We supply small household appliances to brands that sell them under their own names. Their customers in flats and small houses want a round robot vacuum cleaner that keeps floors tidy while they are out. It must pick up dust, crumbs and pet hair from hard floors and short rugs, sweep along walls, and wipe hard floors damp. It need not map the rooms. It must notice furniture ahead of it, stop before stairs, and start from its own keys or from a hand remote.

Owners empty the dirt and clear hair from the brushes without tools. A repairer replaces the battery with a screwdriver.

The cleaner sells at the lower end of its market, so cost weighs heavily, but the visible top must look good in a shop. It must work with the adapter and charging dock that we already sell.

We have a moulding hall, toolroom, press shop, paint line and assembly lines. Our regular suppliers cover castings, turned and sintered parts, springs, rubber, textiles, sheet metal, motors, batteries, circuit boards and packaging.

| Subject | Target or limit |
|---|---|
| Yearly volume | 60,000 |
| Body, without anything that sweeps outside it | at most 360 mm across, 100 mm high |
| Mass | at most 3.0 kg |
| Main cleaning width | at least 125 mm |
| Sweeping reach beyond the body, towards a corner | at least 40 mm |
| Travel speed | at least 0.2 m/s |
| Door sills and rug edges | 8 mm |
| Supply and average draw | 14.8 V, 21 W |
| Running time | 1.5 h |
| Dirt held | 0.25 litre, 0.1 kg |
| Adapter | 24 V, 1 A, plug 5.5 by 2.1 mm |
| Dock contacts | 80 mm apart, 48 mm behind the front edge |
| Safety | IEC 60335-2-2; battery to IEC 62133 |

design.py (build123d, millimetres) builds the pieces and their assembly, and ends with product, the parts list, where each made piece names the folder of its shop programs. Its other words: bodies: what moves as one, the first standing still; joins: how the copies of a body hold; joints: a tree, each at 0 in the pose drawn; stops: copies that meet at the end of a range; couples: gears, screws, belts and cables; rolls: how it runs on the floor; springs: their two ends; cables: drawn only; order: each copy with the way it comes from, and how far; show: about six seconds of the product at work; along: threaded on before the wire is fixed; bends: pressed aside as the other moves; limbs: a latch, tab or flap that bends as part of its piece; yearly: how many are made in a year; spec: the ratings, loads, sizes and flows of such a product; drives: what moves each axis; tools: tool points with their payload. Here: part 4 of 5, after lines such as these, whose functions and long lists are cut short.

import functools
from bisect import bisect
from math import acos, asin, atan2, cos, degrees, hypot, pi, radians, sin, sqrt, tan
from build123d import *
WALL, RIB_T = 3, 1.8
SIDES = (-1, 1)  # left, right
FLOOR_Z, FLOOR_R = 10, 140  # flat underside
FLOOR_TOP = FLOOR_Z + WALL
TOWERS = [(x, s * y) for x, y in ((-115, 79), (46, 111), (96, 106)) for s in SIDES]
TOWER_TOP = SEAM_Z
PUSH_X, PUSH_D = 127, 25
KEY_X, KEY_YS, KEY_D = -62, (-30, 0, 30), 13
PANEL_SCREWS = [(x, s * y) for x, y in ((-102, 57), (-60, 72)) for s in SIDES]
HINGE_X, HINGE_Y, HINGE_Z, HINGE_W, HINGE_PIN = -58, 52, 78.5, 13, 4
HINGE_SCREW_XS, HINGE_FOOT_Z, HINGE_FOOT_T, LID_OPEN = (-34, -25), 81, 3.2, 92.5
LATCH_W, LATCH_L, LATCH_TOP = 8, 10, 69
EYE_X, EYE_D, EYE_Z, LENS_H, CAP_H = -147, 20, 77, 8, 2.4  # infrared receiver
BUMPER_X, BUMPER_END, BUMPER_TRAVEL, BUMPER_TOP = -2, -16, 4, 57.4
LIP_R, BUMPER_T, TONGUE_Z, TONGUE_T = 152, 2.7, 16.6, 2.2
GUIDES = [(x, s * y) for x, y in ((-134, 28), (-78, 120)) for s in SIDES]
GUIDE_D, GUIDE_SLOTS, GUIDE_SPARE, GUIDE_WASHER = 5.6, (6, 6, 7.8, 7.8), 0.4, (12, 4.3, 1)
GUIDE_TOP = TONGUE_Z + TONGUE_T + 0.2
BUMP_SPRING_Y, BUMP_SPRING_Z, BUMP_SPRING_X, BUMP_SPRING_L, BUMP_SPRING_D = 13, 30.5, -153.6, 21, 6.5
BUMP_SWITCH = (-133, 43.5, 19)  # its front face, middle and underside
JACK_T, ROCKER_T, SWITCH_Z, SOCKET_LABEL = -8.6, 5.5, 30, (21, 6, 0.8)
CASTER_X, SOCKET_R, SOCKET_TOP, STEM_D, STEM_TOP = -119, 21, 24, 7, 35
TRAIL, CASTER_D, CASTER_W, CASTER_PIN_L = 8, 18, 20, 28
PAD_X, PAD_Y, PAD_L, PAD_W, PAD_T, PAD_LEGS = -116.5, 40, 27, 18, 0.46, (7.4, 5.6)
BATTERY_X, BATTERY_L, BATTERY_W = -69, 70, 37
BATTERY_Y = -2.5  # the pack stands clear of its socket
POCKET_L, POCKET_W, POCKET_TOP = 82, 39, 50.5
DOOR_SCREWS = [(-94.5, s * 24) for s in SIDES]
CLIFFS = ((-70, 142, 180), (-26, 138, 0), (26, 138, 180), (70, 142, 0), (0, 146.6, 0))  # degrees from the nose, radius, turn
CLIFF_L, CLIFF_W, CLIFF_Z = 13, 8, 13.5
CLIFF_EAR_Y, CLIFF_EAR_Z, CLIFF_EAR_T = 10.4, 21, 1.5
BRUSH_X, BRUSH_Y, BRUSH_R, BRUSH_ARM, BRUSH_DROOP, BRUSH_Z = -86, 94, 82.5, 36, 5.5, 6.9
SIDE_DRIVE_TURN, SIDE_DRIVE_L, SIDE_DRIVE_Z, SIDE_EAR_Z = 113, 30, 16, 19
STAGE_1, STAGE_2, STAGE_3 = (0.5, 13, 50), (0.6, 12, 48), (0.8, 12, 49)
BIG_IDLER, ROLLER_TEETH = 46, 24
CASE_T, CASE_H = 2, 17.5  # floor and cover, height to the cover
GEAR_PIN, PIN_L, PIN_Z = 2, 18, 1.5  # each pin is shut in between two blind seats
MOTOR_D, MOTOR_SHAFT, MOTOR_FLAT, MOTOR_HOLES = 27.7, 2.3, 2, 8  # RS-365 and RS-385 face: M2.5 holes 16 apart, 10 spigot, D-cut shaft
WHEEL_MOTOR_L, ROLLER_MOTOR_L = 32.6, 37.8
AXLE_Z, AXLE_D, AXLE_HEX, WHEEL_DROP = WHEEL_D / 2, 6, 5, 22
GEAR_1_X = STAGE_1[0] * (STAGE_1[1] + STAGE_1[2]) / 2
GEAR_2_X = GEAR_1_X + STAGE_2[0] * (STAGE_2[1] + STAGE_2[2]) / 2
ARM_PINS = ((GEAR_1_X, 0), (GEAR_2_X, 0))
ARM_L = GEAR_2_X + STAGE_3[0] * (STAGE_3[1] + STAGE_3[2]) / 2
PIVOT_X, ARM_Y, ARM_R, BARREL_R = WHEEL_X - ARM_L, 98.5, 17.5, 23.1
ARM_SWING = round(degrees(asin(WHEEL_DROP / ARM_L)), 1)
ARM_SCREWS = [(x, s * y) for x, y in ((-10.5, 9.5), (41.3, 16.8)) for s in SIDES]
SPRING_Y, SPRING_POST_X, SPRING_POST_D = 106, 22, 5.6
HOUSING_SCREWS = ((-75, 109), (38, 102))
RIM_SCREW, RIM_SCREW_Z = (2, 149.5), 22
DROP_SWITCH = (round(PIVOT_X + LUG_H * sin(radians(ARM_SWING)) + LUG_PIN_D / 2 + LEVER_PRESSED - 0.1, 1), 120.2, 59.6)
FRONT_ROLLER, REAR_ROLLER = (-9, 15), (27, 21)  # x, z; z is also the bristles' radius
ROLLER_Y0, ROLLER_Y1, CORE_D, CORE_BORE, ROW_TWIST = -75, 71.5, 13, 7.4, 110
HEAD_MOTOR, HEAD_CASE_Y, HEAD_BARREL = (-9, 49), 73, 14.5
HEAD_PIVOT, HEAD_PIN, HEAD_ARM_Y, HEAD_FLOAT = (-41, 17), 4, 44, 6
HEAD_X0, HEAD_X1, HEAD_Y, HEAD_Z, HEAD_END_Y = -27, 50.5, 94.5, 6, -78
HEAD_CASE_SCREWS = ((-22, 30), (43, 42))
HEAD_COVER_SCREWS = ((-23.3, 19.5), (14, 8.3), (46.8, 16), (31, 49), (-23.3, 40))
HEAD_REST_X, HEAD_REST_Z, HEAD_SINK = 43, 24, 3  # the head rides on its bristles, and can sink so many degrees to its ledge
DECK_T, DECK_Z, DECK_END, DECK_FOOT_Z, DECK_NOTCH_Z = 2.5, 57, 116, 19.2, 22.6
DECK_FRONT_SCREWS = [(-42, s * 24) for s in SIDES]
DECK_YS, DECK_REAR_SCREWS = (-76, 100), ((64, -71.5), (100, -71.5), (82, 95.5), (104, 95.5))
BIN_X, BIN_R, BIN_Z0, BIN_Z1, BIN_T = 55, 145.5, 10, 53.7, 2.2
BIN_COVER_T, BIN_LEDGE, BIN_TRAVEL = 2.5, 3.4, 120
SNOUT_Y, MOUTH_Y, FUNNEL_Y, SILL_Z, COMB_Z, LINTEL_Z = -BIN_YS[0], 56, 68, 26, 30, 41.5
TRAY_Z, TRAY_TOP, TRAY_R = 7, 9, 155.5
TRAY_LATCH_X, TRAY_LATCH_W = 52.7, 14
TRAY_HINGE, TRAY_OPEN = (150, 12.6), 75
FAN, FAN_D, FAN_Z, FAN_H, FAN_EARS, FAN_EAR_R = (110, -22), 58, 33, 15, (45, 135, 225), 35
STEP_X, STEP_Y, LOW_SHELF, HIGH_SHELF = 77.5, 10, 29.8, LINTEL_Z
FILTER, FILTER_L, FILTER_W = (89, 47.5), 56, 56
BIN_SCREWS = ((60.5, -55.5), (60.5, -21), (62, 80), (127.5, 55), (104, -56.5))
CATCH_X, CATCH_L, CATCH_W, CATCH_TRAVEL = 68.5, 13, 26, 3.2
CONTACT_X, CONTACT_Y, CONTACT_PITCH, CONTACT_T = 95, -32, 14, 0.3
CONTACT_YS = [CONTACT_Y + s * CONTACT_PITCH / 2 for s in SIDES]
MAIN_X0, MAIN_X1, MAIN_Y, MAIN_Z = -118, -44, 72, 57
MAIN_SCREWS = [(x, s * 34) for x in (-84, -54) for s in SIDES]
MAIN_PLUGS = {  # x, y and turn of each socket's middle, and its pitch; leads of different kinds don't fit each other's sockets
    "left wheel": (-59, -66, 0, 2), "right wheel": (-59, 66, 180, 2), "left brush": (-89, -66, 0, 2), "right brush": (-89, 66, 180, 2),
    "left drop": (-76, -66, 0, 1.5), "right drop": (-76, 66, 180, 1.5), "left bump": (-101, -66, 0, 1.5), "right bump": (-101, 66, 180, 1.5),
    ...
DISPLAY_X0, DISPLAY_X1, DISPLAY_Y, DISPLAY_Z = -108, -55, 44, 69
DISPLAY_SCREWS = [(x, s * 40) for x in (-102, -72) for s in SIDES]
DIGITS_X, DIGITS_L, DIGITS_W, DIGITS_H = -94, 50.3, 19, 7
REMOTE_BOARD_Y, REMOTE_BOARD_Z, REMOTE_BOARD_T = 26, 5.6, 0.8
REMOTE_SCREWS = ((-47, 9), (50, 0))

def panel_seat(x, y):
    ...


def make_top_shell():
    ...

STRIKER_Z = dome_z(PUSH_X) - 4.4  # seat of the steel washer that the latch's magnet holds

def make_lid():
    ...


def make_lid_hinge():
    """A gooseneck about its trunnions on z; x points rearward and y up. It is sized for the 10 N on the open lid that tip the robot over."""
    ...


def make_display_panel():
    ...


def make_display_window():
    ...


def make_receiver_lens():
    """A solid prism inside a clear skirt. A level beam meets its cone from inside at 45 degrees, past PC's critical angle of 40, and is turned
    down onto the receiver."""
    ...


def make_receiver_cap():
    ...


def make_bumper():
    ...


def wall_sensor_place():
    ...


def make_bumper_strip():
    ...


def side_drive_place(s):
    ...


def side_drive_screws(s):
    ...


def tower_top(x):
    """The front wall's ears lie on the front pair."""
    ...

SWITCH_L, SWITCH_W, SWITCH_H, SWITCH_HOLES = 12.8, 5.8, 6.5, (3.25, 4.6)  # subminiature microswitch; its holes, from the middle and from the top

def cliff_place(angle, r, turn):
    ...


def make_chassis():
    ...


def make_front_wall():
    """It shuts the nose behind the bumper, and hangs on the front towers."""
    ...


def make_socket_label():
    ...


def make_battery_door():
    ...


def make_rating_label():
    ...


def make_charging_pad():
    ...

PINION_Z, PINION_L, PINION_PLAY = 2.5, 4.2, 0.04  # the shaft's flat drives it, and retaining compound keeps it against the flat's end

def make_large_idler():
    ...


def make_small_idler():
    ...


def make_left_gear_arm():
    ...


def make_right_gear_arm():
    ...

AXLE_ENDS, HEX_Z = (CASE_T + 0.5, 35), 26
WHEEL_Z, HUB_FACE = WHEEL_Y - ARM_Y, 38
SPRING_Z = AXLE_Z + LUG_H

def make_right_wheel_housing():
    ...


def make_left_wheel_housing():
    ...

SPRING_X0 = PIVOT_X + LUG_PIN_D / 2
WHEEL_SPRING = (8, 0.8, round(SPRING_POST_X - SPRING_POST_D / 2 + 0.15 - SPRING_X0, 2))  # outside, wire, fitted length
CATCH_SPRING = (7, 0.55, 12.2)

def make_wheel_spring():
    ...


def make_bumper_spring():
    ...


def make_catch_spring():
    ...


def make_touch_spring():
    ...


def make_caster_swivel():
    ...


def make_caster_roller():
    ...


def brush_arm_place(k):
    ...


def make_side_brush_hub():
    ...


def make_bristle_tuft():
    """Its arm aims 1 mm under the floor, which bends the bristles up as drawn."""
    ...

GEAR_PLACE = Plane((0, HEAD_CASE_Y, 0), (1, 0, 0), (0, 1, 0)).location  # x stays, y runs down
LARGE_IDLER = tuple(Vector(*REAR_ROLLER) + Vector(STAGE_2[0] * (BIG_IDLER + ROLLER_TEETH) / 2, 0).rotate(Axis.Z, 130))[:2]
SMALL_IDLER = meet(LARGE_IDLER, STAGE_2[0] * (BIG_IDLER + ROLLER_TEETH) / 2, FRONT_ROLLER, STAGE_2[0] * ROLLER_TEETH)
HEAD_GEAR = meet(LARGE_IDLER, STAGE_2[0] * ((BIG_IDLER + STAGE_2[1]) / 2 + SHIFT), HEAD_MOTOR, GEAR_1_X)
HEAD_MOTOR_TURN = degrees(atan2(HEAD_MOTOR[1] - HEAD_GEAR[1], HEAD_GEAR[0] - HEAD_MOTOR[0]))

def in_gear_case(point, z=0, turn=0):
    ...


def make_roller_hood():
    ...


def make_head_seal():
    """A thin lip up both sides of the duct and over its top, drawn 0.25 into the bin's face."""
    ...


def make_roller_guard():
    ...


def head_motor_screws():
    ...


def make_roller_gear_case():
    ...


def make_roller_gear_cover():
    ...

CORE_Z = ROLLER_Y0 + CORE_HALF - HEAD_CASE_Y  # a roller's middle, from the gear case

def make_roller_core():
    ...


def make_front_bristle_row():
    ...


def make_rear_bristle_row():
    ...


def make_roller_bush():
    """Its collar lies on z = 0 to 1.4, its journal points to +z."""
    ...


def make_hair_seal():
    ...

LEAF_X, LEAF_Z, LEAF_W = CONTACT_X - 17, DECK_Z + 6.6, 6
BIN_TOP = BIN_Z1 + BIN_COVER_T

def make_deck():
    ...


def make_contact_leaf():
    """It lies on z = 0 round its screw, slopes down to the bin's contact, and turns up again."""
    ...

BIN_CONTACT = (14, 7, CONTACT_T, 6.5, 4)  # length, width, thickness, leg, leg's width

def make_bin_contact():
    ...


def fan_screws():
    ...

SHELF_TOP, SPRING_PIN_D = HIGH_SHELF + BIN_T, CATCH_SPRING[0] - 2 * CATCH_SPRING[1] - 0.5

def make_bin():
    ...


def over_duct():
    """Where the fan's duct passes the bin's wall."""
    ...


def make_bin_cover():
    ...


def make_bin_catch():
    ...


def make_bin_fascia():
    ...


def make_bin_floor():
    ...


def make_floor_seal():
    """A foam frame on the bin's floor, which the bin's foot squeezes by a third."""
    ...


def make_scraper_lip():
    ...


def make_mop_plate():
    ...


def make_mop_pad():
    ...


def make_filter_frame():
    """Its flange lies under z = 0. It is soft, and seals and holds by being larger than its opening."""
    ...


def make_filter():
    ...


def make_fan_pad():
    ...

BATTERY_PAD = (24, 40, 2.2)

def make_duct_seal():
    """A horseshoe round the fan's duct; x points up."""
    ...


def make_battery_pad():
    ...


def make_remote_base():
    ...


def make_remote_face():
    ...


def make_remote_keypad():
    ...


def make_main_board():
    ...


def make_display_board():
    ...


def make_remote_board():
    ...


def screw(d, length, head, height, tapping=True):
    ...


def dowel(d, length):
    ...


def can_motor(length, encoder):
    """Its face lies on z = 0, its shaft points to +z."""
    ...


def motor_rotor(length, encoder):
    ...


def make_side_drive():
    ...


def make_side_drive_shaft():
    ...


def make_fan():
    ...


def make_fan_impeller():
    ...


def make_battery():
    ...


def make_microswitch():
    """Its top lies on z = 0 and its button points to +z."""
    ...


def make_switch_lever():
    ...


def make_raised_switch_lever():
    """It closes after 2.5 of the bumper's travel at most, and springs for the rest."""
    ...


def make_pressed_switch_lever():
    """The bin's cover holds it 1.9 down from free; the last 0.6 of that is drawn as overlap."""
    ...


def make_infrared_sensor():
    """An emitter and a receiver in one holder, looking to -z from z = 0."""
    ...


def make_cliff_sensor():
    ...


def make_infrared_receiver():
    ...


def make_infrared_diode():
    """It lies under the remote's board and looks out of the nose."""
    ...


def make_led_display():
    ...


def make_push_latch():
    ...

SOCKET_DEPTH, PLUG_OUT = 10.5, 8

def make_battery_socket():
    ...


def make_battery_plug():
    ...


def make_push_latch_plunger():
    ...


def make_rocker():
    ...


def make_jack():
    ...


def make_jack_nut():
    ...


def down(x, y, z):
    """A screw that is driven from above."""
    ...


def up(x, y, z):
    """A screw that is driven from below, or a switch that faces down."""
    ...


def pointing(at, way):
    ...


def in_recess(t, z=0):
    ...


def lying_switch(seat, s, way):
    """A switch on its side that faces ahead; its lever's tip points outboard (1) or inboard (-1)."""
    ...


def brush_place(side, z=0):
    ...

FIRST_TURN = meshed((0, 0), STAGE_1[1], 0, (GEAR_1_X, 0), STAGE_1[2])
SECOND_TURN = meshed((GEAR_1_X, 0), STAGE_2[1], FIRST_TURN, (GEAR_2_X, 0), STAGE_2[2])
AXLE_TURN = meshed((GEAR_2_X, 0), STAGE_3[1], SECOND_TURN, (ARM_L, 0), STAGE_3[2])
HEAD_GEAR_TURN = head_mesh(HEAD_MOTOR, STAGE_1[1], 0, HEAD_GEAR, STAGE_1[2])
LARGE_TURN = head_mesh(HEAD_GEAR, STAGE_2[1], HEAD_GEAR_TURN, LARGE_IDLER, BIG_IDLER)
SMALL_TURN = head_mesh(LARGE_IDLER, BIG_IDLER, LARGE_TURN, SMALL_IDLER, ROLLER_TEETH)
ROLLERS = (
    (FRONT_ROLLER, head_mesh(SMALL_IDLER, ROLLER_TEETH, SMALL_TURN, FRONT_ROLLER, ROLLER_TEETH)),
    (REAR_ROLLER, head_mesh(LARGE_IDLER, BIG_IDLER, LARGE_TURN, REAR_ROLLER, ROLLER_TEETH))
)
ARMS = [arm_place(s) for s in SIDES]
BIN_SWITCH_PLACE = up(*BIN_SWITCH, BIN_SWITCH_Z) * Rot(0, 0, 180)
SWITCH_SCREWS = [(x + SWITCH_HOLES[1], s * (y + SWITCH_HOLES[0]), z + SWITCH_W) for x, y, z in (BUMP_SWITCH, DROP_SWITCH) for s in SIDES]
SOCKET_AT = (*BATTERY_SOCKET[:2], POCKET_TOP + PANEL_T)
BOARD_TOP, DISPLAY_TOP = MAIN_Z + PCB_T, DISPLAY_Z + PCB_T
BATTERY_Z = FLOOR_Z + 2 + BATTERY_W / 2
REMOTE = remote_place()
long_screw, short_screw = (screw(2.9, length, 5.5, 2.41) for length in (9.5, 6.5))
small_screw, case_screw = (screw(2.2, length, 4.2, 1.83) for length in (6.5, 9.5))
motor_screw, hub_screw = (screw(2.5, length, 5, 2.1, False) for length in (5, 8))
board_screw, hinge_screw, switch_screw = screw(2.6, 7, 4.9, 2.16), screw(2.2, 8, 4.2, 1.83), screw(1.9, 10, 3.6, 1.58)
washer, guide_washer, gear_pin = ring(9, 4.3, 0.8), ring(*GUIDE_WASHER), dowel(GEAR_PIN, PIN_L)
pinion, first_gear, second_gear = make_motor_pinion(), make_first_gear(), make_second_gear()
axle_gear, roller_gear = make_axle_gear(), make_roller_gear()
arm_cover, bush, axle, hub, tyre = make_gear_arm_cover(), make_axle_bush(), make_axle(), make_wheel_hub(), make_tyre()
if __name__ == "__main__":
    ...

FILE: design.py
    wheel_motor, wheel_rotor, wheel_spring = can_motor(WHEEL_MOTOR_L, True), motor_rotor(WHEEL_MOTOR_L, True), make_wheel_spring()
    side_drive, side_shaft, brush_hub, tuft = make_side_drive(), make_side_drive_shaft(), make_side_brush_hub(), make_bristle_tuft()
    core, front_row, rear_row = make_roller_core(), make_front_bristle_row(), make_rear_bristle_row()
    roller_bush, seal = make_roller_bush(), make_hair_seal()
    switch, lever, raised_lever, sensor = make_microswitch(), make_switch_lever(), make_raised_switch_lever(), make_cliff_sensor()
    hinge, pad, leaf, contact = make_lid_hinge(), make_charging_pad(), make_contact_leaf(), make_bin_contact()
    bumper_spring, touch_spring = make_bumper_spring(), make_touch_spring()
    assembly = Compound(children=[
        Pos() * make_chassis(),  # Chassis-1
        Pos() * make_top_shell(),  # Top shell-1
        *[up(x, y, TOWER_TOP - WALL) * long_screw for x, y in TOWERS[2:]],  # Shell screw
        Pos() * make_front_wall(),  # Front wall-1
        *[up(x, y, tower_top(x) - WALL) * screw(2.9, 13, 5.5, 2.41) for x, y in TOWERS[:2]],  # Nose screw
        Pos() * make_lid(),  # Lid-1
        *[Plane((HINGE_X, s * HINGE_Y, HINGE_Z), (1, 0, 0), (0, -1, 0)).location * hinge for s in SIDES],  # Lid hinge
        *[up(x, s * HINGE_Y, HINGE_FOOT_Z - HINGE_FOOT_T) * hinge_screw for s in SIDES for x in HINGE_SCREW_XS],  # Hinge screw
        Pos(PUSH_X, 0, STRIKER_Z - 0.8) * washer,  # Latch striker-1
        Pos(PUSH_X, 0, LATCH_TOP) * make_push_latch(),  # Push latch-1
        Pos(PUSH_X, 0, LATCH_TOP) * make_push_latch_plunger(),  # Push latch plunger-1
        Pos() * make_display_panel(),  # Display panel-1
        Pos() * make_display_window(),  # Display window-1
        *[up(x, y, panel_seat(x, y) - 2) * small_screw for x, y in PANEL_SCREWS],  # Panel screw
        Pos(0, 0, DISPLAY_Z) * make_display_board(),  # Display board-1
        Pos(DIGITS_X, 0, DISPLAY_TOP) * make_led_display(),  # LED display-1
        *[Pos(KEY_X, y, DISPLAY_TOP) * touch_spring for y in KEY_YS],  # Touch spring
        *[up(x, y, DISPLAY_Z) * board_screw for x, y in DISPLAY_SCREWS],  # Display screw
        Pos(EYE_X, 0, EYE_Z - 0.7) * make_infrared_receiver(),  # Infrared receiver-1
        Pos(EYE_X, 0, EYE_Z) * make_receiver_lens(),  # Receiver lens-1
        Pos(EYE_X, 0, EYE_Z + LENS_H) * make_receiver_cap(),  # Receiver cap-1
        Pos() * make_bumper(),  # Bumper-1
        Pos(BUMPER_X, 0) * make_bumper_strip(),  # Bumper strip-1
        wall_sensor_place() * make_infrared_sensor(),  # Wall sensor-1
        *[pointing((BUMP_SPRING_X, s * BUMP_SPRING_Y, BUMP_SPRING_Z), (1, 0, 0)) * bumper_spring for s in SIDES],  # Bumper spring
        *[Pos(x, y, GUIDE_TOP) * guide_washer for x, y in GUIDES],  # Guide washer
        *[down(x, y, GUIDE_TOP + GUIDE_WASHER[2]) * short_screw for x, y in GUIDES],  # Guide screw
        *[lying_switch(BUMP_SWITCH, s, 1) * switch for s in SIDES],  # Bump switch
        *[lying_switch(BUMP_SWITCH, s, 1) * raised_lever for s in SIDES],  # Bump switch lever
        *[lying_switch(DROP_SWITCH, s, -1) * switch for s in SIDES],  # Drop switch
        *[lying_switch(DROP_SWITCH, s, -1) * lever for s in SIDES],  # Drop switch lever
        *[down(*at) * switch_screw for at in SWITCH_SCREWS],  # Switch screw
        BIN_SWITCH_PLACE * switch,  # Bin switch-1
        BIN_SWITCH_PLACE * make_pressed_switch_lever(),  # Bin switch lever-1
        *[cliff_place(*cliff) * Pos(0, 0, CLIFF_Z) * sensor for cliff in CLIFFS],  # Cliff sensor
        *[cliff_place(*cliff) * down(0, CLIFF_EAR_Y, CLIFF_EAR_Z + CLIFF_EAR_T) * small_screw for cliff in CLIFFS],  # Cliff screw
        *[Pos(PAD_X, s * PAD_Y, FLOOR_Z - PAD_T) * pad for s in SIDES],  # Charging pad
        in_recess(ROCKER_T) * make_rocker(),  # Rocker switch-1
        in_recess(-2) * Pos(0, 9) * make_socket_label(),  # Socket label-1
        in_recess(JACK_T) * make_jack(),  # Charging jack-1
        in_recess(JACK_T, -6.2) * Rot(0, 0, 30) * make_jack_nut(),  # Jack nut-1
        Pos(BATTERY_X, BATTERY_Y, BATTERY_Z) * make_battery(),  # Battery-1
        Pos(BATTERY_X, 0, POCKET_TOP - BATTERY_PAD[2]) * make_battery_pad(),  # Battery pad-1
        Pos(*SOCKET_AT) * make_battery_socket(),  # Battery socket-1
        Pos(*SOCKET_AT) * make_battery_plug(),  # Battery plug-1
        Pos() * make_battery_door(),  # Battery door-1
        Pos(BATTERY_X - 1, 0, FLOOR_Z + 0.1) * make_rating_label(),  # Rating label-1
        *[up(x, y, FLOOR_Z + 0.8) * board_screw for x, y in DOOR_SCREWS],  # Door screw
        Pos(0, 0, MAIN_Z) * make_main_board(),  # Main board-1
        *[down(x, y, BOARD_TOP) * board_screw for x, y in MAIN_SCREWS],  # Board screw
        Pos(CASTER_X, 0) * make_caster_swivel(),  # Caster swivel-1
        pointing((CASTER_X + TRAIL, 0, CASTER_D / 2), (0, 1, 0)) * make_caster_roller(),  # Caster roller-1
        pointing((CASTER_X + TRAIL, -CASTER_PIN_L / 2, CASTER_D / 2), (0, 1, 0)) * dowel(GEAR_PIN, CASTER_PIN_L),  # Caster pin-1
        Pos(CASTER_X, 0, STEM_TOP + 0.2) * washer,  # Caster washer-1
        down(CASTER_X, 0, STEM_TOP + 1) * long_screw,  # Caster screw-1
        ARMS[0] * make_left_gear_arm(),  # Left gear arm-1
        ARMS[1] * make_right_gear_arm(),  # Right gear arm-1
        *[arm * arm_cover for arm in ARMS],  # Gear arm cover
        *[arm * Pos(x, y, CASE_H + CASE_T) * case_screw for arm in ARMS for x, y in ARM_SCREWS],  # Arm screw
        *[arm * wheel_motor for arm in ARMS],  # Wheel motor
        *[arm * wheel_rotor for arm in ARMS],  # Wheel motor rotor
        *[arm * Pos(0, s * MOTOR_HOLES, CASE_T) * motor_screw for arm in ARMS for s in SIDES],  # Wheel motor screw
        *[place * Pos(0, 0, PINION_Z) * pinion for place in (*ARMS, in_gear_case(HEAD_MOTOR))],  # Motor pinion
        *[place * first_gear for place in (*(arm * Pos(GEAR_1_X, 0) * Rot(0, 0, FIRST_TURN) for arm in ARMS), in_gear_case(HEAD_GEAR, 0, HEAD_GEAR_TURN))],  # First gear
        *[arm * Pos(GEAR_2_X, 0) * Rot(0, 0, SECOND_TURN) * second_gear for arm in ARMS],  # Second gear
        *[arm * Pos(ARM_L, 0) * Rot(0, 0, AXLE_TURN) * axle_gear for arm in ARMS],  # Axle gear
        *[arm * Pos(x, y, PIN_Z) * gear_pin for arm in ARMS for x, y in ARM_PINS],  # Arm gear pin
        *[arm * Pos(ARM_L, 0, z) * bush for arm in ARMS for z in (CASE_T, CASE_H)],  # Axle bush
        *[arm * Pos(ARM_L, 0) * axle for arm in ARMS],  # Axle
        *[arm * Pos(ARM_L, 0) * hub for arm in ARMS],  # Wheel hub
        *[arm * Pos(ARM_L, 0) * tyre for arm in ARMS],  # Tyre
        *[arm * Pos(ARM_L, 0, HUB_FACE) * hub_screw for arm in ARMS],  # Wheel screw
        Pos() * make_left_wheel_housing(),  # Left wheel housing-1
        Pos() * make_right_wheel_housing(),  # Right wheel housing-1
        *[down(x, s * y, AXLE_Z + 2.4) * long_screw for s in SIDES for x, y in HOUSING_SCREWS],  # Housing screw
        *[up(RIM_SCREW[0], s * RIM_SCREW[1], RIM_SCREW_Z - WALL) * long_screw for s in SIDES],  # Rim screw
        *[pointing((SPRING_X0, s * SPRING_Y, SPRING_Z), (1, 0, 0)) * wheel_spring for s in SIDES],  # Wheel spring
        *[side_drive_place(s) * side_drive for s in SIDES],  # Side drive
        *[brush_place(side, SIDE_DRIVE_Z) * side_shaft for side in (0, 1)],  # Side drive shaft
        *[down(x, y, SIDE_EAR_Z + 2.2) * long_screw for s in SIDES for x, y in side_drive_screws(s)],  # Side drive screw
        *[brush_place(side) * brush_hub for side in (0, 1)],  # Side brush hub
        *[brush_place(side) * brush_arm_place(k) * tuft for side in (0, 1) for k in range(3)],  # Bristle tuft
        Pos() * make_roller_hood(),  # Roller hood-1
        Pos() * make_head_seal(),  # Head seal-1
        Pos() * make_roller_guard(),  # Roller guard-1
        GEAR_PLACE * make_roller_gear_case(),  # Roller gear case-1
        *[in_gear_case(point, CASE_T) * long_screw for point in HEAD_CASE_SCREWS],  # Gear case screw
        GEAR_PLACE * make_roller_gear_cover(),  # Roller gear cover-1
        *[in_gear_case(point, CASE_H + CASE_T) * case_screw for point in HEAD_COVER_SCREWS],  # Gear cover screw
        in_gear_case(HEAD_MOTOR, 0, HEAD_MOTOR_TURN) * can_motor(ROLLER_MOTOR_L, False),  # Roller motor-1
        in_gear_case(HEAD_MOTOR) * motor_rotor(ROLLER_MOTOR_L, False),  # Roller motor rotor-1
        *[GEAR_PLACE * Pos(x, y, CASE_T) * motor_screw for x, y in head_motor_screws()],  # Roller motor screw
        *[in_gear_case(point) * Pos(0, 0, PIN_Z) * gear_pin for point in (HEAD_GEAR, LARGE_IDLER, SMALL_IDLER)],  # Head gear pin
        in_gear_case(LARGE_IDLER, 0, LARGE_TURN) * make_large_idler(),  # Large idler-1
        in_gear_case(SMALL_IDLER, 0, SMALL_TURN) * make_small_idler(),  # Small idler-1
        *[in_gear_case(point, 0, turn) * roller_gear for point, turn in ROLLERS],  # Roller gear
        *[in_gear_case(point, CORE_Z, turn) * core for point, turn in ROLLERS],  # Roller core
        *[in_gear_case(FRONT_ROLLER, CORE_Z, 90 * k) * front_row for k in range(4)],  # Front bristle row
        *[in_gear_case(REAR_ROLLER, CORE_Z, 90 * k) * rear_row for k in range(4)],  # Rear bristle row
        *[in_gear_case(point, HEAD_END_Y + 0.4 - HEAD_CASE_Y) * roller_bush for point, _ in ROLLERS],  # Roller bush
        *[in_gear_case(point, y - HEAD_CASE_Y) * seal for point, _ in ROLLERS for y in (ROLLER_Y0 - 1, ROLLER_Y1)],  # Hair seal
        Pos() * make_deck(),  # Deck-1
        *[down(x, y, z + DECK_T) * long_screw for points, z in ((DECK_FRONT_SCREWS, DECK_FOOT_Z), (DECK_REAR_SCREWS, DECK_Z)) for x, y in points],  # Deck screw
        *[Pos(LEAF_X, y, LEAF_Z) * leaf for y in CONTACT_YS],  # Contact leaf
        *[down(LEAF_X, y, LEAF_Z + CONTACT_T) * small_screw for y in CONTACT_YS],  # Leaf screw
        Pos() * make_bin(),  # Bin-1
        Pos() * make_bin_fascia(),  # Bin fascia-1
        Pos() * make_bin_cover(),  # Bin cover-1
        *[down(x, y, BIN_TOP - 1.2) * small_screw for x, y in BIN_SCREWS],  # Bin screw
        *[up(CONTACT_X, y, BIN_TOP + CONTACT_T) * Rot(0, 0, 90) * contact for y in CONTACT_YS],  # Bin contact
        Pos(CATCH_X, 0) * make_bin_catch(),  # Bin catch-1
        Pos(CATCH_X, 0, SHELF_TOP) * make_catch_spring(),  # Catch spring-1
        Pos(*FAN, FAN_Z) * make_fan(),  # Fan-1
        Pos(*FAN, FAN_Z) * make_fan_impeller(),  # Fan impeller-1
        *[down(x, y, FAN_Z + 5) * small_screw for x, y in fan_screws()],  # Fan screw
        Pos(*FAN, FAN_Z - 1) * make_fan_pad(),  # Fan pad-1
        over_duct() * Plane((0.9, 0, 0), (0, 0, 1), (1, 0, 0)).location * make_duct_seal(),  # Duct seal-1
        Pos(*FILTER, HIGH_SHELF) * make_filter_frame(),  # Filter frame-1
        Pos(*FILTER, HIGH_SHELF) * make_filter(),  # Filter-1
        Pos() * make_bin_floor(),  # Bin floor-1
        *[pointing((TRAY_HINGE[0], s * 5, TRAY_HINGE[1]), (0, s, 0)) * dowel(3, 30) for s in SIDES],  # Floor pin
        Pos() * make_floor_seal(),  # Floor seal-1
        Pos() * make_scraper_lip(),  # Scraper lip-1
        Pos() * make_mop_plate(),  # Mop plate-1
        Pos() * make_mop_pad(),  # Mop pad-1
        REMOTE * make_remote_base(),  # Remote base-1
        REMOTE * Pos(0, 0, REMOTE_BOARD_Z) * make_remote_board(),  # Remote board-1
        REMOTE * make_infrared_diode(),  # Infrared diode-1
        REMOTE * make_remote_keypad(),  # Remote keypad-1
        REMOTE * make_remote_face(),  # Remote face-1
        *[REMOTE * up(x, y, 1.6) * small_screw for x, y in REMOTE_SCREWS],  # Remote screw
    ])


# ---- The product

X, Y, Z = [1, 0, 0], [0, 1, 0], [0, 0, 1]
AHEAD, LEFT, BELOW = [-1, 0, 0], [0, -1, 0], [0, 0, -1]
BLACK, MATT, WHITE = "#0b0b0c plastic", "#1d1e22 plastic", "#ecebe4 plastic"
WHEELS = (("left", "Left", -1, 1), ("right", "Right", 1, 2))  # side, its pieces' name, sign of y, number of its copies


def copies(name, *numbers):
    return [f"{name}-{k}" for k in numbers or (1,)]


def ones(*names, k=1):
    return [f"{name}-{k}" for name in names]


def share(name, k, each):
    """The k-th set of so many copies."""
    return copies(name, *range((k - 1) * each + 1, k * each + 1))


def made(material, finish, *names, **more):
    return {name: {"folder": name.lower().replace(" ", "_"), "material": material, "finish": finish, **more} for name in names}


def standard(bought, *names):
    return {name: {"bought": bought} for name in names}


def unit(bought, material, finish, grams, **more):
    return {"bought": bought, "material": material, "finish": finish, "grams": grams, **more}


def tapped(x, y, z0, z1):
    return {"male": False, "d": 2.5, "pitch": 0.45, "from": [x, y, z0], "to": [x, y, z1]}


def hinge_joint(name, on, at, axis, **more):
    return {"name": name, "type": "hinge", "on": on, "moves": name, "at": list(at), "axis": axis, **more}


def slide_joint(name, on, at, axis, travel, **more):
    return {"name": name, "type": "slide", "on": on, "moves": name, "at": list(at), "axis": axis, "range": [0, travel], **more}


def gears(follows, drive, follower_teeth, driver_teeth, follower, driver):
    return {"follows": follows, "drive": drive, "ratio": -driver_teeth / follower_teeth, "between": [follower, driver]}


def put(names, way=None, travel=40, **more):
    return {"put": [names] if isinstance(names, str) else names, **({"from": way, "travel": travel} if way else {}), **more}


def group(name, steps, way=None, travel=40, **more):
    return [{"group": name, "steps": steps}, put("@" + name, way, travel, **more)]


def wheel_module(side, name, s, k):
    out, inward = [0, s, 0], [0, -s, 0]
    return [
        put(f"{name} gear arm-1"), put(f"Axle bush-{2 * k - 1}", out), put(share("Arm gear pin", k, 2), out),
        *group(f"{side} motor", [put(ones("Wheel motor", "Wheel motor rotor", k=k)), put(f"Motor pinion-{k}", out)], inward),
        put(share("Wheel motor screw", k, 2), out), put(f"First gear-{k}", out), put(f"Second gear-{k}", out),
        *group(f"{side} axle", [put(f"Axle-{k}"), put(f"Axle gear-{k}", out)], out),
        *group(f"{side} cover", [put(f"Gear arm cover-{k}"), put(f"Axle bush-{2 * k}", inward)], out), put(share("Arm screw", k, 4), out),
        *group(f"{side} wheel", [put(f"Wheel hub-{k}"), put(f"Tyre-{k}", inward)], out), put(f"Wheel screw-{k}", out),
    ]


def roller(name, k, twist):
    toward = lambda turn: list(Plane(in_gear_case(REAR_ROLLER, 0, turn)).x_dir)
    rows = [put(f"{name} bristle row-{j + 1}", toward(90 * j + twist / 2)) for j in range(4)]
    return group(
        f"{name.lower()} roller",
        [put(f"Roller core-{k}"), *rows, put(f"Hair seal-{2 * k - 1}", LEFT), put(f"Hair seal-{2 * k}", Y), put(f"Roller bush-{k}", LEFT)], BELOW, 60
    )


def side_brush(k):
    tufts = [put(name, list(Plane(brush_place(k - 1) * brush_arm_place(j)).x_dir)) for j, name in enumerate(share("Bristle tuft", k, 3))]
    return group(f"side brush {k}", [put(f"Side brush hub-{k}"), *tufts], BELOW)


def lay(stations, pitch, d, twist=0):
    """The step from core to core at each station but the last, in a lead that twists so many degrees along its run."""
    sides = [Vector(pitch)]
    for before, after in zip(stations, stations[2:]):
        run = (after - before).normalized()
        across = (sides[-1] - run * sides[-1].dot(run)).normalized() * d
        sides.append(across.rotate(Axis((0, 0, 0), run), twist / (len(stations) - 2)))
    return sides


def leads(d, colours, start, pitch, way, *points, plug=None, off=0, body="frame", end=BELOW):
    """Cores side by side: they leave terminals that stand a pitch apart round start, and end in their socket on the main board, if one is named,
    so many pins off its middle. The colours stand in the order of the socket's pins; a lead that would arrive the other way round has half a twist."""
    x, y, turn, spacing = MAIN_PLUGS[plug] if plug else (0, 0, 0, 0)
    pins = Vector(spacing, 0).rotate(Axis.Z, turn)
    stations = [Vector(p) for p in (start, *points, *([Vector(x, y, BOARD_TOP + 2) + pins * off] if plug else []))]
    sides = lay(stations, pitch, d)
    if pins.dot(sides[-1]) < 0:
        sides = lay(stations, pitch, d, -180)
    sides.append(pins if plug else sides[-1])
    carried = {"bumper": 1, "bin": len(stations)}.get(body, 2)  # so many points move with the body
    cores = []
    for k, colour in enumerate(colours.split()):
        through = [
            [body if j < carried else "frame", [round(c, 2) for c in at + side * (k - colours.count(" ") / 2)]]
            for j, (at, side) in enumerate(zip(stations, sides))
        ]
        through[0].append(list(way))
        through[-1].append(end)
        cores.append({"d": d, "finish": f"{colour} plastic", "through": through})
    return cores


def terminals(place, middle, pitch):
    """A row of terminals on a placed part: its middle and its pitch."""
    at = (place * Pos(middle)).position
    return at, (place * Pos(Vector(middle) + pitch)).position - at


MOTOR_CORES, SWITCH_CORES, SENSOR_CORES = "red black", "yellow black", "red white black"
SWITCH_TERMINALS = ((-2.54, 0, -SWITCH_H - 3.2), (5.08, 0, 0))  # common and normally open

def side_leads(side, s):
    mirrored = lambda *points: [(x, s * y, z) for x, y, z in points]
    far, near = (1, 2) if s < 0 else (4, 3)
    sensor = lambda n: terminals(cliff_place(*CLIFFS[n - 1]), (0, 0, CLIFF_Z + 12), (0, 2, 0))
    return [
        *leads(
            1, "red black orange blue white",
            *mirrored(
                (PIVOT_X - 9.5, ARM_Y - WHEEL_MOTOR_L - 8, AXLE_Z), (0, 0, s * 2), (0, -1, 0), (-61, 50, 39), (-60, 56, 50), (-59, 72, 52), (-59, 81, 62),
                (-59, 74, 70)
            ),
            plug=f"{side} wheel", body=f"{side} arm"
        ),
        *leads(  # red goes to opposite terminals of the two drives, so that the brushes turn against each other
            1.1, MOTOR_CORES, *terminals(side_drive_place(s), (SIDE_DRIVE_L, 0, 37), (0, s * 17.6, 0)),
            *mirrored((0, 1, 0), (-93, 79, 54), (-89, 81, 63), (-89, 73, 70)), plug=f"{side} brush"
        ),
        *leads(
            0.9, SWITCH_CORES, *terminals(lying_switch(DROP_SWITCH, s, -1), *SWITCH_TERMINALS),
            *mirrored((1, 0, 2), (-26, 119, 70), (-40, 112, 71.5), (-64, 102, 71), (-75, 85, 71), (-76, 72, 70)), plug=f"{side} drop"
        ),
        *leads(
            0.9, SWITCH_CORES, *terminals(lying_switch(BUMP_SWITCH, s, 1), *SWITCH_TERMINALS),
            *mirrored((1, 0, 0), (-116, 44, 30), (-116, 60, 45), (-116, 68, 58), (-109, 68, 68)), plug=f"{side} bump"
        ),
        *leads(0.9, SENSOR_CORES, *sensor(near), Z, *mirrored((-125, 55, 45), (-124, 45, 60), (-119, 39, 68)), plug=f"cliff {near}"),
        *leads(
            0.9, SENSOR_CORES, *sensor(far), Z, *mirrored((-58, 129, 42), (-82, 108, 55), (-96, 86, 64), (-107, 68, 66), (-112, 56, 66.5)),
            plug=f"cliff {far}"
        ),
    ]


WHEEL_RATIO = STAGE_1[2] / STAGE_1[1] * STAGE_2[2] / STAGE_2[1] * STAGE_3[2] / STAGE_3[1]
ROLLER_RATIO = STAGE_1[2] / STAGE_1[1] * ROLLER_TEETH / STAGE_2[1]
WHEEL_MOTOR = "RS-365 brushed DC motor 14.4 V 3 W, 4700 rpm, 3.2 mN m, stall 14 mN m, with D-cut shaft and Hall encoder"
ROLLER_MOTOR = "RS-385 brushed DC motor 14.4 V 8 W, 8000 rpm, 7.5 mN m, stall 40 mN m, with D-cut shaft"
SIDE_DRIVE = "DC gear motor 14.4 V 1.5 W, 40:1, 160 rpm, 0.03 N m, stall 0.12 N m"
BLOWER = "centrifugal blower fan with DC motor 14.4 V 6 W, 10000 rpm"
LEVER_SWITCH = "subminiature lever microswitch 30 V 0.1 A"
PUSH_LATCH = "magnetic push-push latch, 5 N, 1.2 overtravel"
BATTERY_PLUG = "keyed three-pole panel connector, pitch 3, 30 V 8.5 A"
MOTOR_THREADS = [tapped(0, s * MOTOR_HOLES, 0, -4) for s in SIDES]
REMOTE_UP, REMOTE_DOWN = list(Plane(REMOTE).z_dir), list(-Plane(REMOTE).z_dir)
REMOTE_BACK = list(2.5 * Plane(REMOTE).x_dir)  # draws the diode out of its hole
HEAD_AT = lambda point: (point[0], HEAD_CASE_Y + CASE_H / 2, point[1])
ARM_AT = lambda x, s: (PIVOT_X + x, s * (ARM_Y + CASE_H / 2), AXLE_Z)
PAD_TAB = PAD_Y - PAD_L / 2 + 3

product = {
    "name": "Round robot vacuum cleaner",
    "yearly": 60000,
    "pieces": {
        **made("ABS", BLACK, "Top shell", "Bumper", "Receiver cap", "Bin fascia", "Remote base"),
        **made("ABS", "#111114 plastic", "Chassis"),
        **made(
            "ABS", MATT, "Battery door", "Left gear arm", "Right gear arm", "Gear arm cover", "Wheel hub", "Left wheel housing",
            "Right wheel housing", "Deck", "Front wall"
        ),
        **made("ABS", MATT, "Roller hood", "Roller guard", "Bin", "Bin cover", "Mop plate"),
        **made("PA6", MATT, "Roller gear case", "Roller gear cover"),
        **made("PA6-GF30", MATT, "Roller core", "Lid hinge"),
        **made("ABS", "#1560f0 paint", "Lid"),
        **made("ABS", "#1f30b8 paint", "Display panel"),
        **made("ABS", "#c4c5bb plastic", "Remote face"),
        **made("PC", "#3b3b40 plastic", "Display window"),
        **made("PC", "clear", "Receiver lens"),
        **made("PC", "#6f7890 plastic", "Bin floor"),
        **made("TPU", "#ecebe4 rubber", "Filter frame"),
        **made(
            "acetal (POM)", WHITE, "First gear", "Second gear", "Axle gear", "Large idler", "Small idler", "Roller gear", "Roller bush", "Bin catch"
        ),
        **made("acetal (POM)", MATT, "Caster swivel", "Caster roller"),
        **made("TPU", "#17171a rubber", "Tyre", "Side brush hub"),
        **made("rubber", "#17171a rubber", "Bumper strip"),
        **made("rubber", "#3c3e44 rubber", "Scraper lip", "Head seal"),
        **made("silicone", "#1fae78 rubber", "Remote keypad"),  # with a carbon print under each key
        **made("felt", "#e6e7f0 felt", "Mop pad"),  # microfibre cloth
        **made("felt", "#55565a felt", "Hair seal"),
        **made("foam", "#2a2a2c foam", "Fan pad", "Duct seal", "Floor seal", "Battery pad"),
        **made("PET", "#d5d9df plastic", "Rating label", "Socket label"),
        **made("brass C360", "brass", "Motor pinion"),
        **made("cold-heading steel C10C", "steel", "Axle", threads=[tapped(0, 0, AXLE_ENDS[1], AXLE_ENDS[1] - 6.5)]),
        **made("sintered bronze", "bronze", "Axle bush"),
        **made("steel DC01", "nickel", "Charging pad", set=True),
        **made("phosphor bronze", "bronze", "Bin contact", set=True),
        **made("phosphor bronze", "bronze", "Contact leaf", flexible=True),
        **made("spring steel", "steel", "Wheel spring", "Bumper spring", "Catch spring", "Touch spring"),
        **made("FR4", "green", "Main board", "Display board", "Remote board"),
        **standard("TAPPING 2.9x13", "Nose screw"),
        **standard(
            "TAPPING 2.9x9.5", "Shell screw", "Caster screw", "Housing screw", "Rim screw", "Gear case screw", "Deck screw", "Side drive screw"
        ),
        **standard("TAPPING 2.9x6.5", "Guide screw"),
        **standard("TAPPING 2.6x7", "Display screw", "Door screw", "Board screw"),
        **standard("TAPPING 2.2x6.5", "Panel screw", "Cliff screw", "Leaf screw", "Bin screw", "Fan screw", "Remote screw"),
        **standard("TAPPING 2.2x9.5", "Arm screw", "Gear cover screw"),
        **standard("TAPPING 2.2x8", "Hinge screw"),
        **standard("TAPPING 1.9x10", "Switch screw"),
        # The M2.5 screws have a locking patch on their thread
        **standard("ISO7045 M2.5x5", "Wheel motor screw", "Roller motor screw"),
        **standard("ISO7045 M2.5x8", "Wheel screw"),
        **standard("ISO7089 M4", "Latch striker", "Caster washer"),
        **standard(f"ISO2338 {GEAR_PIN}x{PIN_L}", "Arm gear pin", "Head gear pin"),
        **standard(f"ISO2338 {GEAR_PIN}x{CASTER_PIN_L}", "Caster pin"),
        **standard("JACK 5.5x2.1", "Charging jack"),
        **standard("ISO4035 M8x1", "Jack nut"),
        "Guide washer": unit("large washer M4 to ISO 7093", "steel", "zinc steel", 0.8),
        # Three grooves on its outer half raise ridges that bite into the bin's outer knuckle; it is drawn plain
        "Floor pin": unit("grooved pin 3 x 30 to ISO 8745", "steel", "steel", 1.7),
        "Wheel motor": unit(WHEEL_MOTOR, "steel", "zinc steel", 42, threads=MOTOR_THREADS),
        "Wheel motor rotor": unit(WHEEL_MOTOR, "steel", "steel", 20),
        "Roller motor": unit(ROLLER_MOTOR, "steel", "zinc steel", 50, threads=MOTOR_THREADS),
        "Roller motor rotor": unit(ROLLER_MOTOR, "steel", "steel", 25),
        "Side drive": unit(SIDE_DRIVE, "ABS", MATT, 52),
        "Side drive shaft": unit(SIDE_DRIVE, "brass", "brass", 6),
        "Fan": unit(BLOWER, "PBT-GF30", MATT, 48),
        "Fan impeller": unit(BLOWER, "PBT-GF30", WHITE, 17),
        "Battery": unit(
            "lithium-ion battery pack 14.8 V 2200 mAh, four 18650 cells with protection board and thermistor", "PVC", "#2a62b8 plastic", 195
        ),
        "Battery socket": unit(BATTERY_PLUG, "PA6", WHITE, 0.6),
        "Battery plug": unit(BATTERY_PLUG, "PA6", WHITE, 0.6),
        **{f"{name} switch": unit(LEVER_SWITCH, "PBT-GF30", MATT, 0.6) for name in ("Bump", "Drop", "Bin")},
        **{
            f"{name} switch lever": unit(LEVER_SWITCH, "stainless spring steel 301", "stainless steel", 0.1, flexible=True)
            for name in ("Bump", "Drop", "Bin")
        },
        "Cliff sensor": unit("infrared reflective sensor 5 V 20 mA", "PC", "#241418 plastic", 1.5),
        "Wall sensor": unit("infrared reflective sensor 5 V 20 mA", "PC", "#241418 plastic", 1.5),
        "Infrared receiver": unit("infrared receiver module 38 kHz 5 V", "PC", BLACK, 1),
        "Infrared diode": unit("infrared LED 3 mm, 940 nm, 1.3 V 50 mA, 20 degree beam", "PC", "clear", 0.1),
        "LED display": unit("four-digit LED display 0.56 inch, common cathode, 2 V 10 mA", "PC", BLACK, 8),
        "Push latch": unit(PUSH_LATCH, "acetal (POM)", MATT, 1.5),
        "Push latch plunger": unit(PUSH_LATCH, "steel", "nickel", 1),
        "Rocker switch": unit("KCD11 rocker switch 250 V 3 A", "PA6", BLACK, 2),
        "Bristle tuft": unit("tuft of nylon bristles 0.2 x 57", "PA6", BLACK, 0.4, flexible=True),
        "Front bristle row": unit("nylon strip brush, 8 high", "PA6", BLACK, 1.5, flexible=True),
        "Rear bristle row": unit("nylon strip brush, 14 high", "PA6", BLACK, 2.5, flexible=True),
        "Filter": unit("pleated nonwoven filter element M5 with a mesh pre-screen, 53 x 53 x 8", "felt", "white felt", 4.5),
    },
    "bodies": {
        "frame": ["Chassis-1"],
        **{body: names for side, name, s, k in WHEELS for body, names in {
            f"{side} arm": [
                f"{name} gear arm-1", *ones("Gear arm cover", "Wheel motor", k=k), *share("Arm screw", k, 4), *share("Wheel motor screw", k, 2),
                *share("Arm gear pin", k, 2), *share("Axle bush", k, 2)
            ],
            f"{side} wheel": ones("Axle", "Axle gear", "Wheel hub", "Tyre", "Wheel screw", k=k),
            f"{side} second gear": [f"Second gear-{k}"],
            f"{side} first gear": [f"First gear-{k}"],
            f"{side} rotor": ones("Wheel motor rotor", "Motor pinion", k=k),
            f"{side} brush": [*ones("Side drive shaft", "Side brush hub", k=k), *share("Bristle tuft", k, 3)],
        }.items()},
        "head": [
            *ones("Roller hood", "Head seal", "Roller guard", "Roller gear case", "Roller gear cover", "Roller motor"), *share("Gear case screw", 1, 2),
            *share("Gear cover screw", 1, 5), *share("Roller motor screw", 1, 2), *share("Head gear pin", 1, 3), *share("Roller bush", 1, 2)
        ],
        "roller rotor": ["Roller motor rotor-1", "Motor pinion-3"],
        "head gear": ["First gear-3"],
        "large idler": ["Large idler-1"],
        "small idler": ["Small idler-1"],
        "front roller": [*ones("Roller gear", "Roller core"), *share("Front bristle row", 1, 4), *share("Hair seal", 1, 2)],
        "rear roller": [*ones("Roller gear", "Roller core", k=2), *share("Rear bristle row", 1, 4), *share("Hair seal", 2, 2)],
        "caster": ones("Caster swivel", "Caster pin", "Caster washer", "Caster screw"),
        "caster roller": ["Caster roller-1"],
        "bumper": ones("Bumper", "Bumper strip", "Wall sensor"),
        "lid": [*ones("Lid", "Latch striker"), *share("Lid hinge", 1, 2), *share("Hinge screw", 1, 4)],
        "remote": [*ones("Remote base", "Remote board", "Infrared diode", "Remote keypad", "Remote face"), *share("Remote screw", 1, 2)],
        "bin": [
            *ones("Bin", "Bin fascia", "Bin cover", "Catch spring", "Fan", "Fan pad", "Duct seal", "Filter frame", "Filter"),
            *share("Bin screw", 1, 5), *share("Bin contact", 1, 2), *share("Fan screw", 1, 3), *share("Floor pin", 1, 2)
        ],
        "bin catch": ["Bin catch-1"],
        "fan": ["Fan impeller-1"],
        "bin floor": ones("Bin floor", "Floor seal", "Scraper lip", "Mop plate", "Mop pad"),
    },
    "joins": [
        *([a, b, "press"] for side, name, s, k in WHEELS for a, b in (
            ones("Axle gear", "Axle", k=k), ones("Tyre", "Wheel hub", k=k), (f"Floor pin-{k}", "Bin-1"),
            ones("Side brush hub", "Side drive shaft", k=k),
            (f"Axle bush-{2 * k - 1}", f"{name} gear arm-1"), (f"Axle bush-{2 * k}", f"Gear arm cover-{k}"),
            *((pin_, f"{name} gear arm-1") for pin_ in share("Arm gear pin", k, 2)))),
        *([name, "Roller gear case-1", "press"] for name in share("Head gear pin", 1, 3)),
        ["Filter frame-1", "Bin-1", "press"],
        *([f"{name}-{k}", wall, "stake"] for name, wall in (("Charging pad", "Chassis-1"), ("Bin contact", "Bin cover-1")) for k in (1, 2)),
        *([f"Motor pinion-{k}", rotor, "glue"] for k, rotor in enumerate((*share("Wheel motor rotor", 1, 2), "Roller motor rotor-1"), 1)),
        *([*ones(*pair), "glue"] for pair in (
            ("Bumper strip", "Bumper"), ("Wall sensor", "Bumper"), ("Display window", "Display panel"), ("Infrared receiver", "Top shell"),
            ("Receiver lens", "Top shell"), ("Receiver cap", "Receiver lens"), ("Latch striker", "Lid"), ("Rating label", "Battery door"),
            ("Battery pad", "Chassis"), ("Socket label", "Chassis"), ("Bin switch", "Deck"), ("Fan pad", "Bin"), ("Duct seal", "Fan"),
            ("Head seal", "Roller hood"), ("Floor seal", "Bin floor"), ("Filter", "Filter frame"), ("Scraper lip", "Bin floor"))),
        ["Mop pad-1", "Mop plate-1", "glue"],  # hook-and-loop tape
        *(
            [name, f"Roller core-{k}", "glue"]
            for k, end in ((1, "Front"), (2, "Rear")) for name in (*share(f"{end} bristle row", 1, 4), *share("Hair seal", k, 2))
        ),
        *([name, f"Side brush hub-{k}", "overmould"] for k in (1, 2) for name in share("Bristle tuft", k, 3)),
        *([name, "Display board-1", "solder"] for name in ("LED display-1", *share("Touch spring", 1, 3))),
        ["Infrared diode-1", "Remote board-1", "solder"],
        *([*ones(*pair), "snap"] for pair in (
            ("Roller guard", "Roller hood"), ("Mop plate", "Bin floor"), ("Rocker switch", "Chassis"), ("Battery socket", "Chassis"),
            ("Push latch", "Top shell"), ("Caster pin", "Caster swivel"))),
        ["Bin fascia-1", "Bin-1", "weld"],  # ultrasonic; the energy director is not drawn
    ],
    "joints": [
        *(joint for side, name, s, k in WHEELS for joint in (
            hinge_joint(f"{side} arm", "frame", ARM_AT(0, s), Y, range=[0, ARM_SWING], lifted=True),
            hinge_joint(f"{side} wheel", f"{side} arm", ARM_AT(ARM_L, s), Y),
            hinge_joint(f"{side} second gear", f"{side} arm", ARM_AT(GEAR_2_X, s), Y),
            hinge_joint(f"{side} first gear", f"{side} arm", ARM_AT(GEAR_1_X, s), Y),
            hinge_joint(f"{side} rotor", f"{side} arm", ARM_AT(0, s), Y),
            hinge_joint(f"{side} brush", "frame", (BRUSH_X, s * BRUSH_Y, SIDE_DRIVE_Z), [0, 0, s]))),
        hinge_joint("head", "frame", (HEAD_PIVOT[0], 0, HEAD_PIVOT[1]), LEFT, range=[-HEAD_SINK, HEAD_FLOAT], holds_by="load", lifted=True),
        *(
            hinge_joint(name, "head", HEAD_AT(point), Y)
            for name, point in (
                ("rear roller", REAR_ROLLER), ("large idler", LARGE_IDLER), ("small idler", SMALL_IDLER), ("front roller", FRONT_ROLLER),
                ("head gear", HEAD_GEAR), ("roller rotor", HEAD_MOTOR)
            )
        ),
        hinge_joint("caster", "frame", (CASTER_X, 0, SOCKET_TOP), Z),
        hinge_joint("caster roller", "caster", (CASTER_X + TRAIL, 0, CASTER_D / 2), Y),
        slide_joint("bumper", "frame", (GUIDES[0][0], 0, TONGUE_Z), X, BUMPER_TRAVEL),  # it also yaws by 1 degree in its slots
        # The latch's magnet holds the lid shut, and a push of 0.4 degrees past 0 works the latch; opened, it leans on its stop
        hinge_joint("lid", "frame", (HINGE_X, 0, HINGE_Z), LEFT, range=[0, LID_OPEN], holds_by="hand"),
        slide_joint("remote", "lid", REMOTE.position, REMOTE_UP, 60, loose=True),
        slide_joint("bin", "frame", (BIN_X, 0, BIN_Z1), X, BIN_TRAVEL, comes_out=True, after={"bin catch": CATCH_TRAVEL}),
        slide_joint("bin catch", "bin", (CATCH_X, 0, BIN_Z1), BELOW, CATCH_TRAVEL),
        hinge_joint("fan", "bin", (*FAN, FAN_Z), Z),
        hinge_joint(
            "bin floor", "bin", (TRAY_HINGE[0], 0, TRAY_HINGE[1]), LEFT, range=[0, TRAY_OPEN], lifted=True, holds_by=["Bin floor-1", "Bin-1"],
            after={"bin catch": CATCH_TRAVEL, "bin": BIN_TRAVEL, "floor latch": 5}
        ),
    ],
    "limbs": [{
        "name": "floor latch", "of": "Bin floor-1",
        "box": [[TRAY_LATCH_X - 1, -TRAY_LATCH_W / 2 - 1, TRAY_TOP + 0.3], [BIN_X + 2, TRAY_LATCH_W / 2 + 1, SILL_Z + 4]],
        "at": [TRAY_LATCH_X + 0.8, 0, TRAY_TOP], "axis": LEFT, "range": [0, 5]
    }],
    "stops": [
        *(
            {"joint": f"{side} arm", "at": at, "between": [f"{name} gear arm-1", f"{name} wheel housing-1"]}
            for side, name, s, k in WHEELS for at in (0, ARM_SWING)
        ),
        {"joint": "head", "at": -HEAD_SINK, "between": ["Roller hood-1", "Chassis-1"]},
        {"joint": "head", "at": HEAD_FLOAT, "between": ["Roller gear case-1", "Deck-1"]},
        *({"joint": "bumper", "at": at, "between": ["Bumper-1", "Chassis-1"]} for at in (0, BUMPER_TRAVEL)),
        {"joint": "lid", "at": 0, "between": ["Latch striker-1", "Push latch plunger-1"]},
        {"joint": "lid", "at": LID_OPEN, "between": ["Lid hinge-1", "Display panel-1"]},
        {"joint": "bin catch", "at": 0, "between": ["Bin catch-1", "Bin cover-1"]},
        {"joint": "bin catch", "at": CATCH_TRAVEL, "between": ["Bin catch-1", "Bin-1"]},
    ],
    "couples": [
        *(couple for side, name, s, k in WHEELS for couple in (
            gears(f"{side} second gear", f"{side} wheel", *STAGE_3[1:], f"Second gear-{k}", f"Axle gear-{k}"),
            gears(f"{side} first gear", f"{side} second gear", *STAGE_2[1:], f"First gear-{k}", f"Second gear-{k}"),
            gears(f"{side} rotor", f"{side} first gear", *STAGE_1[1:], f"Motor pinion-{k}", f"First gear-{k}"))),
        gears("large idler", "rear roller", BIG_IDLER, ROLLER_TEETH, "Large idler-1", "Roller gear-2"),
        gears("small idler", "large idler", ROLLER_TEETH, BIG_IDLER, "Small idler-1", "Large idler-1"),
        gears("front roller", "small idler", ROLLER_TEETH, ROLLER_TEETH, "Roller gear-1", "Small idler-1"),
        gears("head gear", "large idler", STAGE_2[1], BIG_IDLER, "First gear-3", "Large idler-1"),
        gears("roller rotor", "head gear", *STAGE_1[1:], "Motor pinion-3", "First gear-3"),
    ],
    "drives": [
        *({
            "joint": f"{side} wheel", "by": ones("Wheel motor", "Wheel motor rotor", k=k), "rated": 0.15, "peak": 0.6,
            "speed": round(4700 * 6 / WHEEL_RATIO)
        } for side, name, s, k in WHEELS),
        *({
            "joint": f"{side} brush", "by": ones("Side drive", "Side drive shaft", k=k), "rated": 0.03, "peak": 0.12, "speed": 960
        } for side, name, s, k in WHEELS),
        {
            "joint": "rear roller", "by": ones("Roller motor", "Roller motor rotor"), "rated": 0.045, "peak": 0.24,
            "speed": round(8000 * 6 / ROLLER_RATIO)
        },
        {"joint": "fan", "by": ones("Fan", "Fan impeller"), "rated": 0.004, "peak": 0.01, "speed": 60000},
    ],
    "rolls": {"along": AHEAD, "wheels": [["left wheel", "Tyre-1"], ["right wheel", "Tyre-2"], ["caster roller", "Caster roller-1"]]},
    "tools": [{"on": "Bin floor-1", "at": [100, 0, TRAY_TOP], "payload_kg": 0.1}],  # a full bin
    "bends": [
        *([f"Bump switch lever-{k}", "Bumper-1"] for k in (1, 2)),
        *([f"Drop switch lever-{k}", f"{name} gear arm-1"] for side, name, s, k in WHEELS),
        ones("Bin switch lever", "Bin cover"),
        *(ones("Head seal", name) for name in ("Bin", "Bin cover")),
        *(ones("Contact leaf", "Bin contact", k=k) for k in (1, 2)),
    ],
    "springs": [
        *({
            "copy": f"Wheel spring-{k}", "from": [f"{side} arm", [SPRING_X0, s * SPRING_Y, SPRING_Z]],
            "to": ["frame", [SPRING_X0 + WHEEL_SPRING[2], s * SPRING_Y, SPRING_Z]]
        } for side, name, s, k in WHEELS),
        *({
            "copy": f"Bumper spring-{k}", "from": ["bumper", [BUMP_SPRING_X, s * BUMP_SPRING_Y, BUMP_SPRING_Z]],
            "to": ["frame", [BUMP_SPRING_X + BUMP_SPRING_L, s * BUMP_SPRING_Y, BUMP_SPRING_Z]]
        } for side, name, s, k in WHEELS),
        {"copy": "Catch spring-1", "from": ["bin", [CATCH_X, 0, SHELF_TOP]], "to": ["bin catch", [CATCH_X, 0, SHELF_TOP + CATCH_SPRING[2]]]},
    ],
    # Rails: the pack gives 14.8 V, 1.4 A in use and 6.35 A with every drive stalled, through an 8.5 A plug, 0.75 mm2 leads ("battery"), a 7 A
    # resettable fuse and a MOSFET. The rocker works that MOSFET's gate, and so cuts every drive ("power" leads). A 78M05 makes 5 V, 0.07 A.
    # Pads or jack bring 24 V, 1 A through a blocking diode each ("pads" and "power" leads) to a charger chip that needs neither rocker nor
    # controller: it wakes a flat pack with a trickle, charges at 0.9 A up to 16.8 V +-1 %, and watches the pack's thermistor.
    # 14.8 V: each wheel motor on a DRV8871 bridge, 1.2 A stalled ("wheel" leads, 2 A plugs); roller motor 2.5 A stalled (3 A plug), fan 0.45 A
    # and side drives 0.5 A stalled (2 A plugs), each on a MOSFET with its diode ("roller", "fan" and "brush" leads; the fan through the bin's
    # two contacts). Shunts tell the controller of a jammed roller or side brush, and each side drive has a resettable fuse of its own.
    # 5 V: Hall encoders (in the "wheel" leads), cliff and wall sensors, receiver ("eye"), drop, bump and bin switches on the controller's
    # inputs; display and keys ("display"). The "eye" and "display" leads lie in loops, and are plugged in with the top shell 100 off its seat.
    # The fan's leads lie in a loop on the bin's shelf, so that the cover with its contacts can stand beside the open bin.
    # The pack's lead lies in a loop at its pocket's end, and is plugged in with the pack lying beside the pocket.
    "cables": [
        *side_leads("left", -1), *side_leads("right", 1),
        *leads(1.4, "black", (PAD_X, -PAD_TAB, FLOOR_TOP + PAD_T), X, Z, (-119, -29, 35), (-123, -29, 57), (-119, -29, 69), plug="pads", off=1),
        *leads(
            1.4, "red", (PAD_X, PAD_TAB, FLOOR_TOP + PAD_T), X, Z, (-114, 25, 33), (-110, 8, 44), (-116, -12, 48), (-122, -22, 57), (-119, -24, 69),
            plug="pads", off=-1
        ),
        *leads(
            0.9, SENSOR_CORES, *terminals(cliff_place(*CLIFFS[4]), (0, 0, CLIFF_Z + 12), (0, 2, 0)), Z, (-142, 0, 37), (-131, -2, 45), (-123, -5, 57),
            (-119, -6, 68), plug="cliff 5"
        ),
        *leads(
            0.9, "white black red", (EYE_X, 0, EYE_Z - 6.2), (0, -2, 0), BELOW, (-143, -2, 62.5), (-135, -10, 59), (-135, -28, 52), (-129, -48, 51),
            (-119, -57, 50), (-112, -49, 49), (-120, -38, 49), (-128, -25, 51), (-126, -16, 60), (-119, -15.5, 68), plug="eye"
        ),
        *leads(
            0.9, SENSOR_CORES, *terminals(wall_sensor_place(), (0, 0, 12), (0, 2, 0)), Plane(wall_sensor_place()).z_dir, (-57, 125, 53),
            (-80, 106, 60), (-98, 89, 62), (-115, 64, 64), (-122, 44, 65), (-118, 29, 68), plug="wall", body="bumper"
        ),
        *leads(
            0.6, "red black white green", (DIGITS_X - 2, MAIN_PLUGS["display"][1], DISPLAY_Z - 1.5), Y, AHEAD, (-104, 11, 66), (-118, 15, 65),
            (-131, 20, 58), (-132, 34, 52), (-126, 52, 50), (-117, 58, 49), (-112, 49, 48), (-120, 34, 48), (-127, 17, 51), (-126, 7, 60), (-119, 6, 67),
            plug="display"
        ),
        *leads(
            1.8, "black white red", (BATTERY_X + 11, BATTERY_Y + BATTERY_L / 2, 42), (1.9, 0, 0), (0, 1, -1), (-54, 37, 34), (-54, 38, 23),
            (-62, 38, 16), (-72, 38, 17), (-74, 38, 23), (*SOCKET_AT[:2], SOCKET_AT[2] - SOCKET_DEPTH - PLUG_OUT), end=Z
        ),
        *leads(
            1.8, "black white red", (*SOCKET_AT[:2], SOCKET_AT[2] + 0.8), (0, 1.9, 0), (3, 0, 1), (-56, 40, 54.6), (-43, 38, 55), (-40.5, 29, 63),
            (-44, 23, 70), plug="battery"
        ),
        *leads(
            1.4, MOTOR_CORES, *terminals(in_gear_case(HEAD_MOTOR, 0, HEAD_MOTOR_TURN), (0, 0, -ROLLER_MOTOR_L - 4), (0, 20.8, 0)), LEFT,
            (-15, 21, 55), (-25, 22, 62), (-26.5, 22, 71), (-35, 18, 76), (-45, 12, 73), plug="roller", body="head"
        ),
        *leads(
            0.9, SWITCH_CORES, *terminals(BIN_SWITCH_PLACE, *SWITCH_TERMINALS), (0, -1, 2), (61, 37, 74), (20, 22, 74), (-30, 3, 74), (-44, 1, 72),
            plug="bin"
        ),
        *leads(
            1.2, MOTOR_CORES, (LEAF_X - 3.2, CONTACT_Y, LEAF_Z + CONTACT_T), (0, CONTACT_PITCH, 0), (-1, 0, 1), (60, CONTACT_Y, 73), (20, -21, 73.5),
            (-30, -11, 73.5), (-44, -10, 72), plug="fan"
        ),
        *leads(
            1, MOTOR_CORES, (CONTACT_X - BIN_CONTACT[0] / 2 + 2.5, CONTACT_Y, BIN_Z1 - CONTACT_T), (0, CONTACT_PITCH, 0), (-1, 0, -1),
            (85, -40, 51), (77, -48, 50), (66, -49, 48.5), (59, -42, 48), (61, -33, 48), (69, -28, 50), (77, -28, 51),
            (83.5, CONTACT_Y + 2, FAN_Z + FAN_H), body="bin", end=(1, 0, -1)
        ),
        *leads(
            1.2, "red red", *terminals(in_recess(ROCKER_T), (-1.5, 1.8, -14), (5, 0, 0)), Z, (110, -80, 52), (88, -84, 63), (62, -80, 72),
            (30, -64, 74), (-28, -32, 74), (-43, -20, 72), plug="power", off=1
        ),
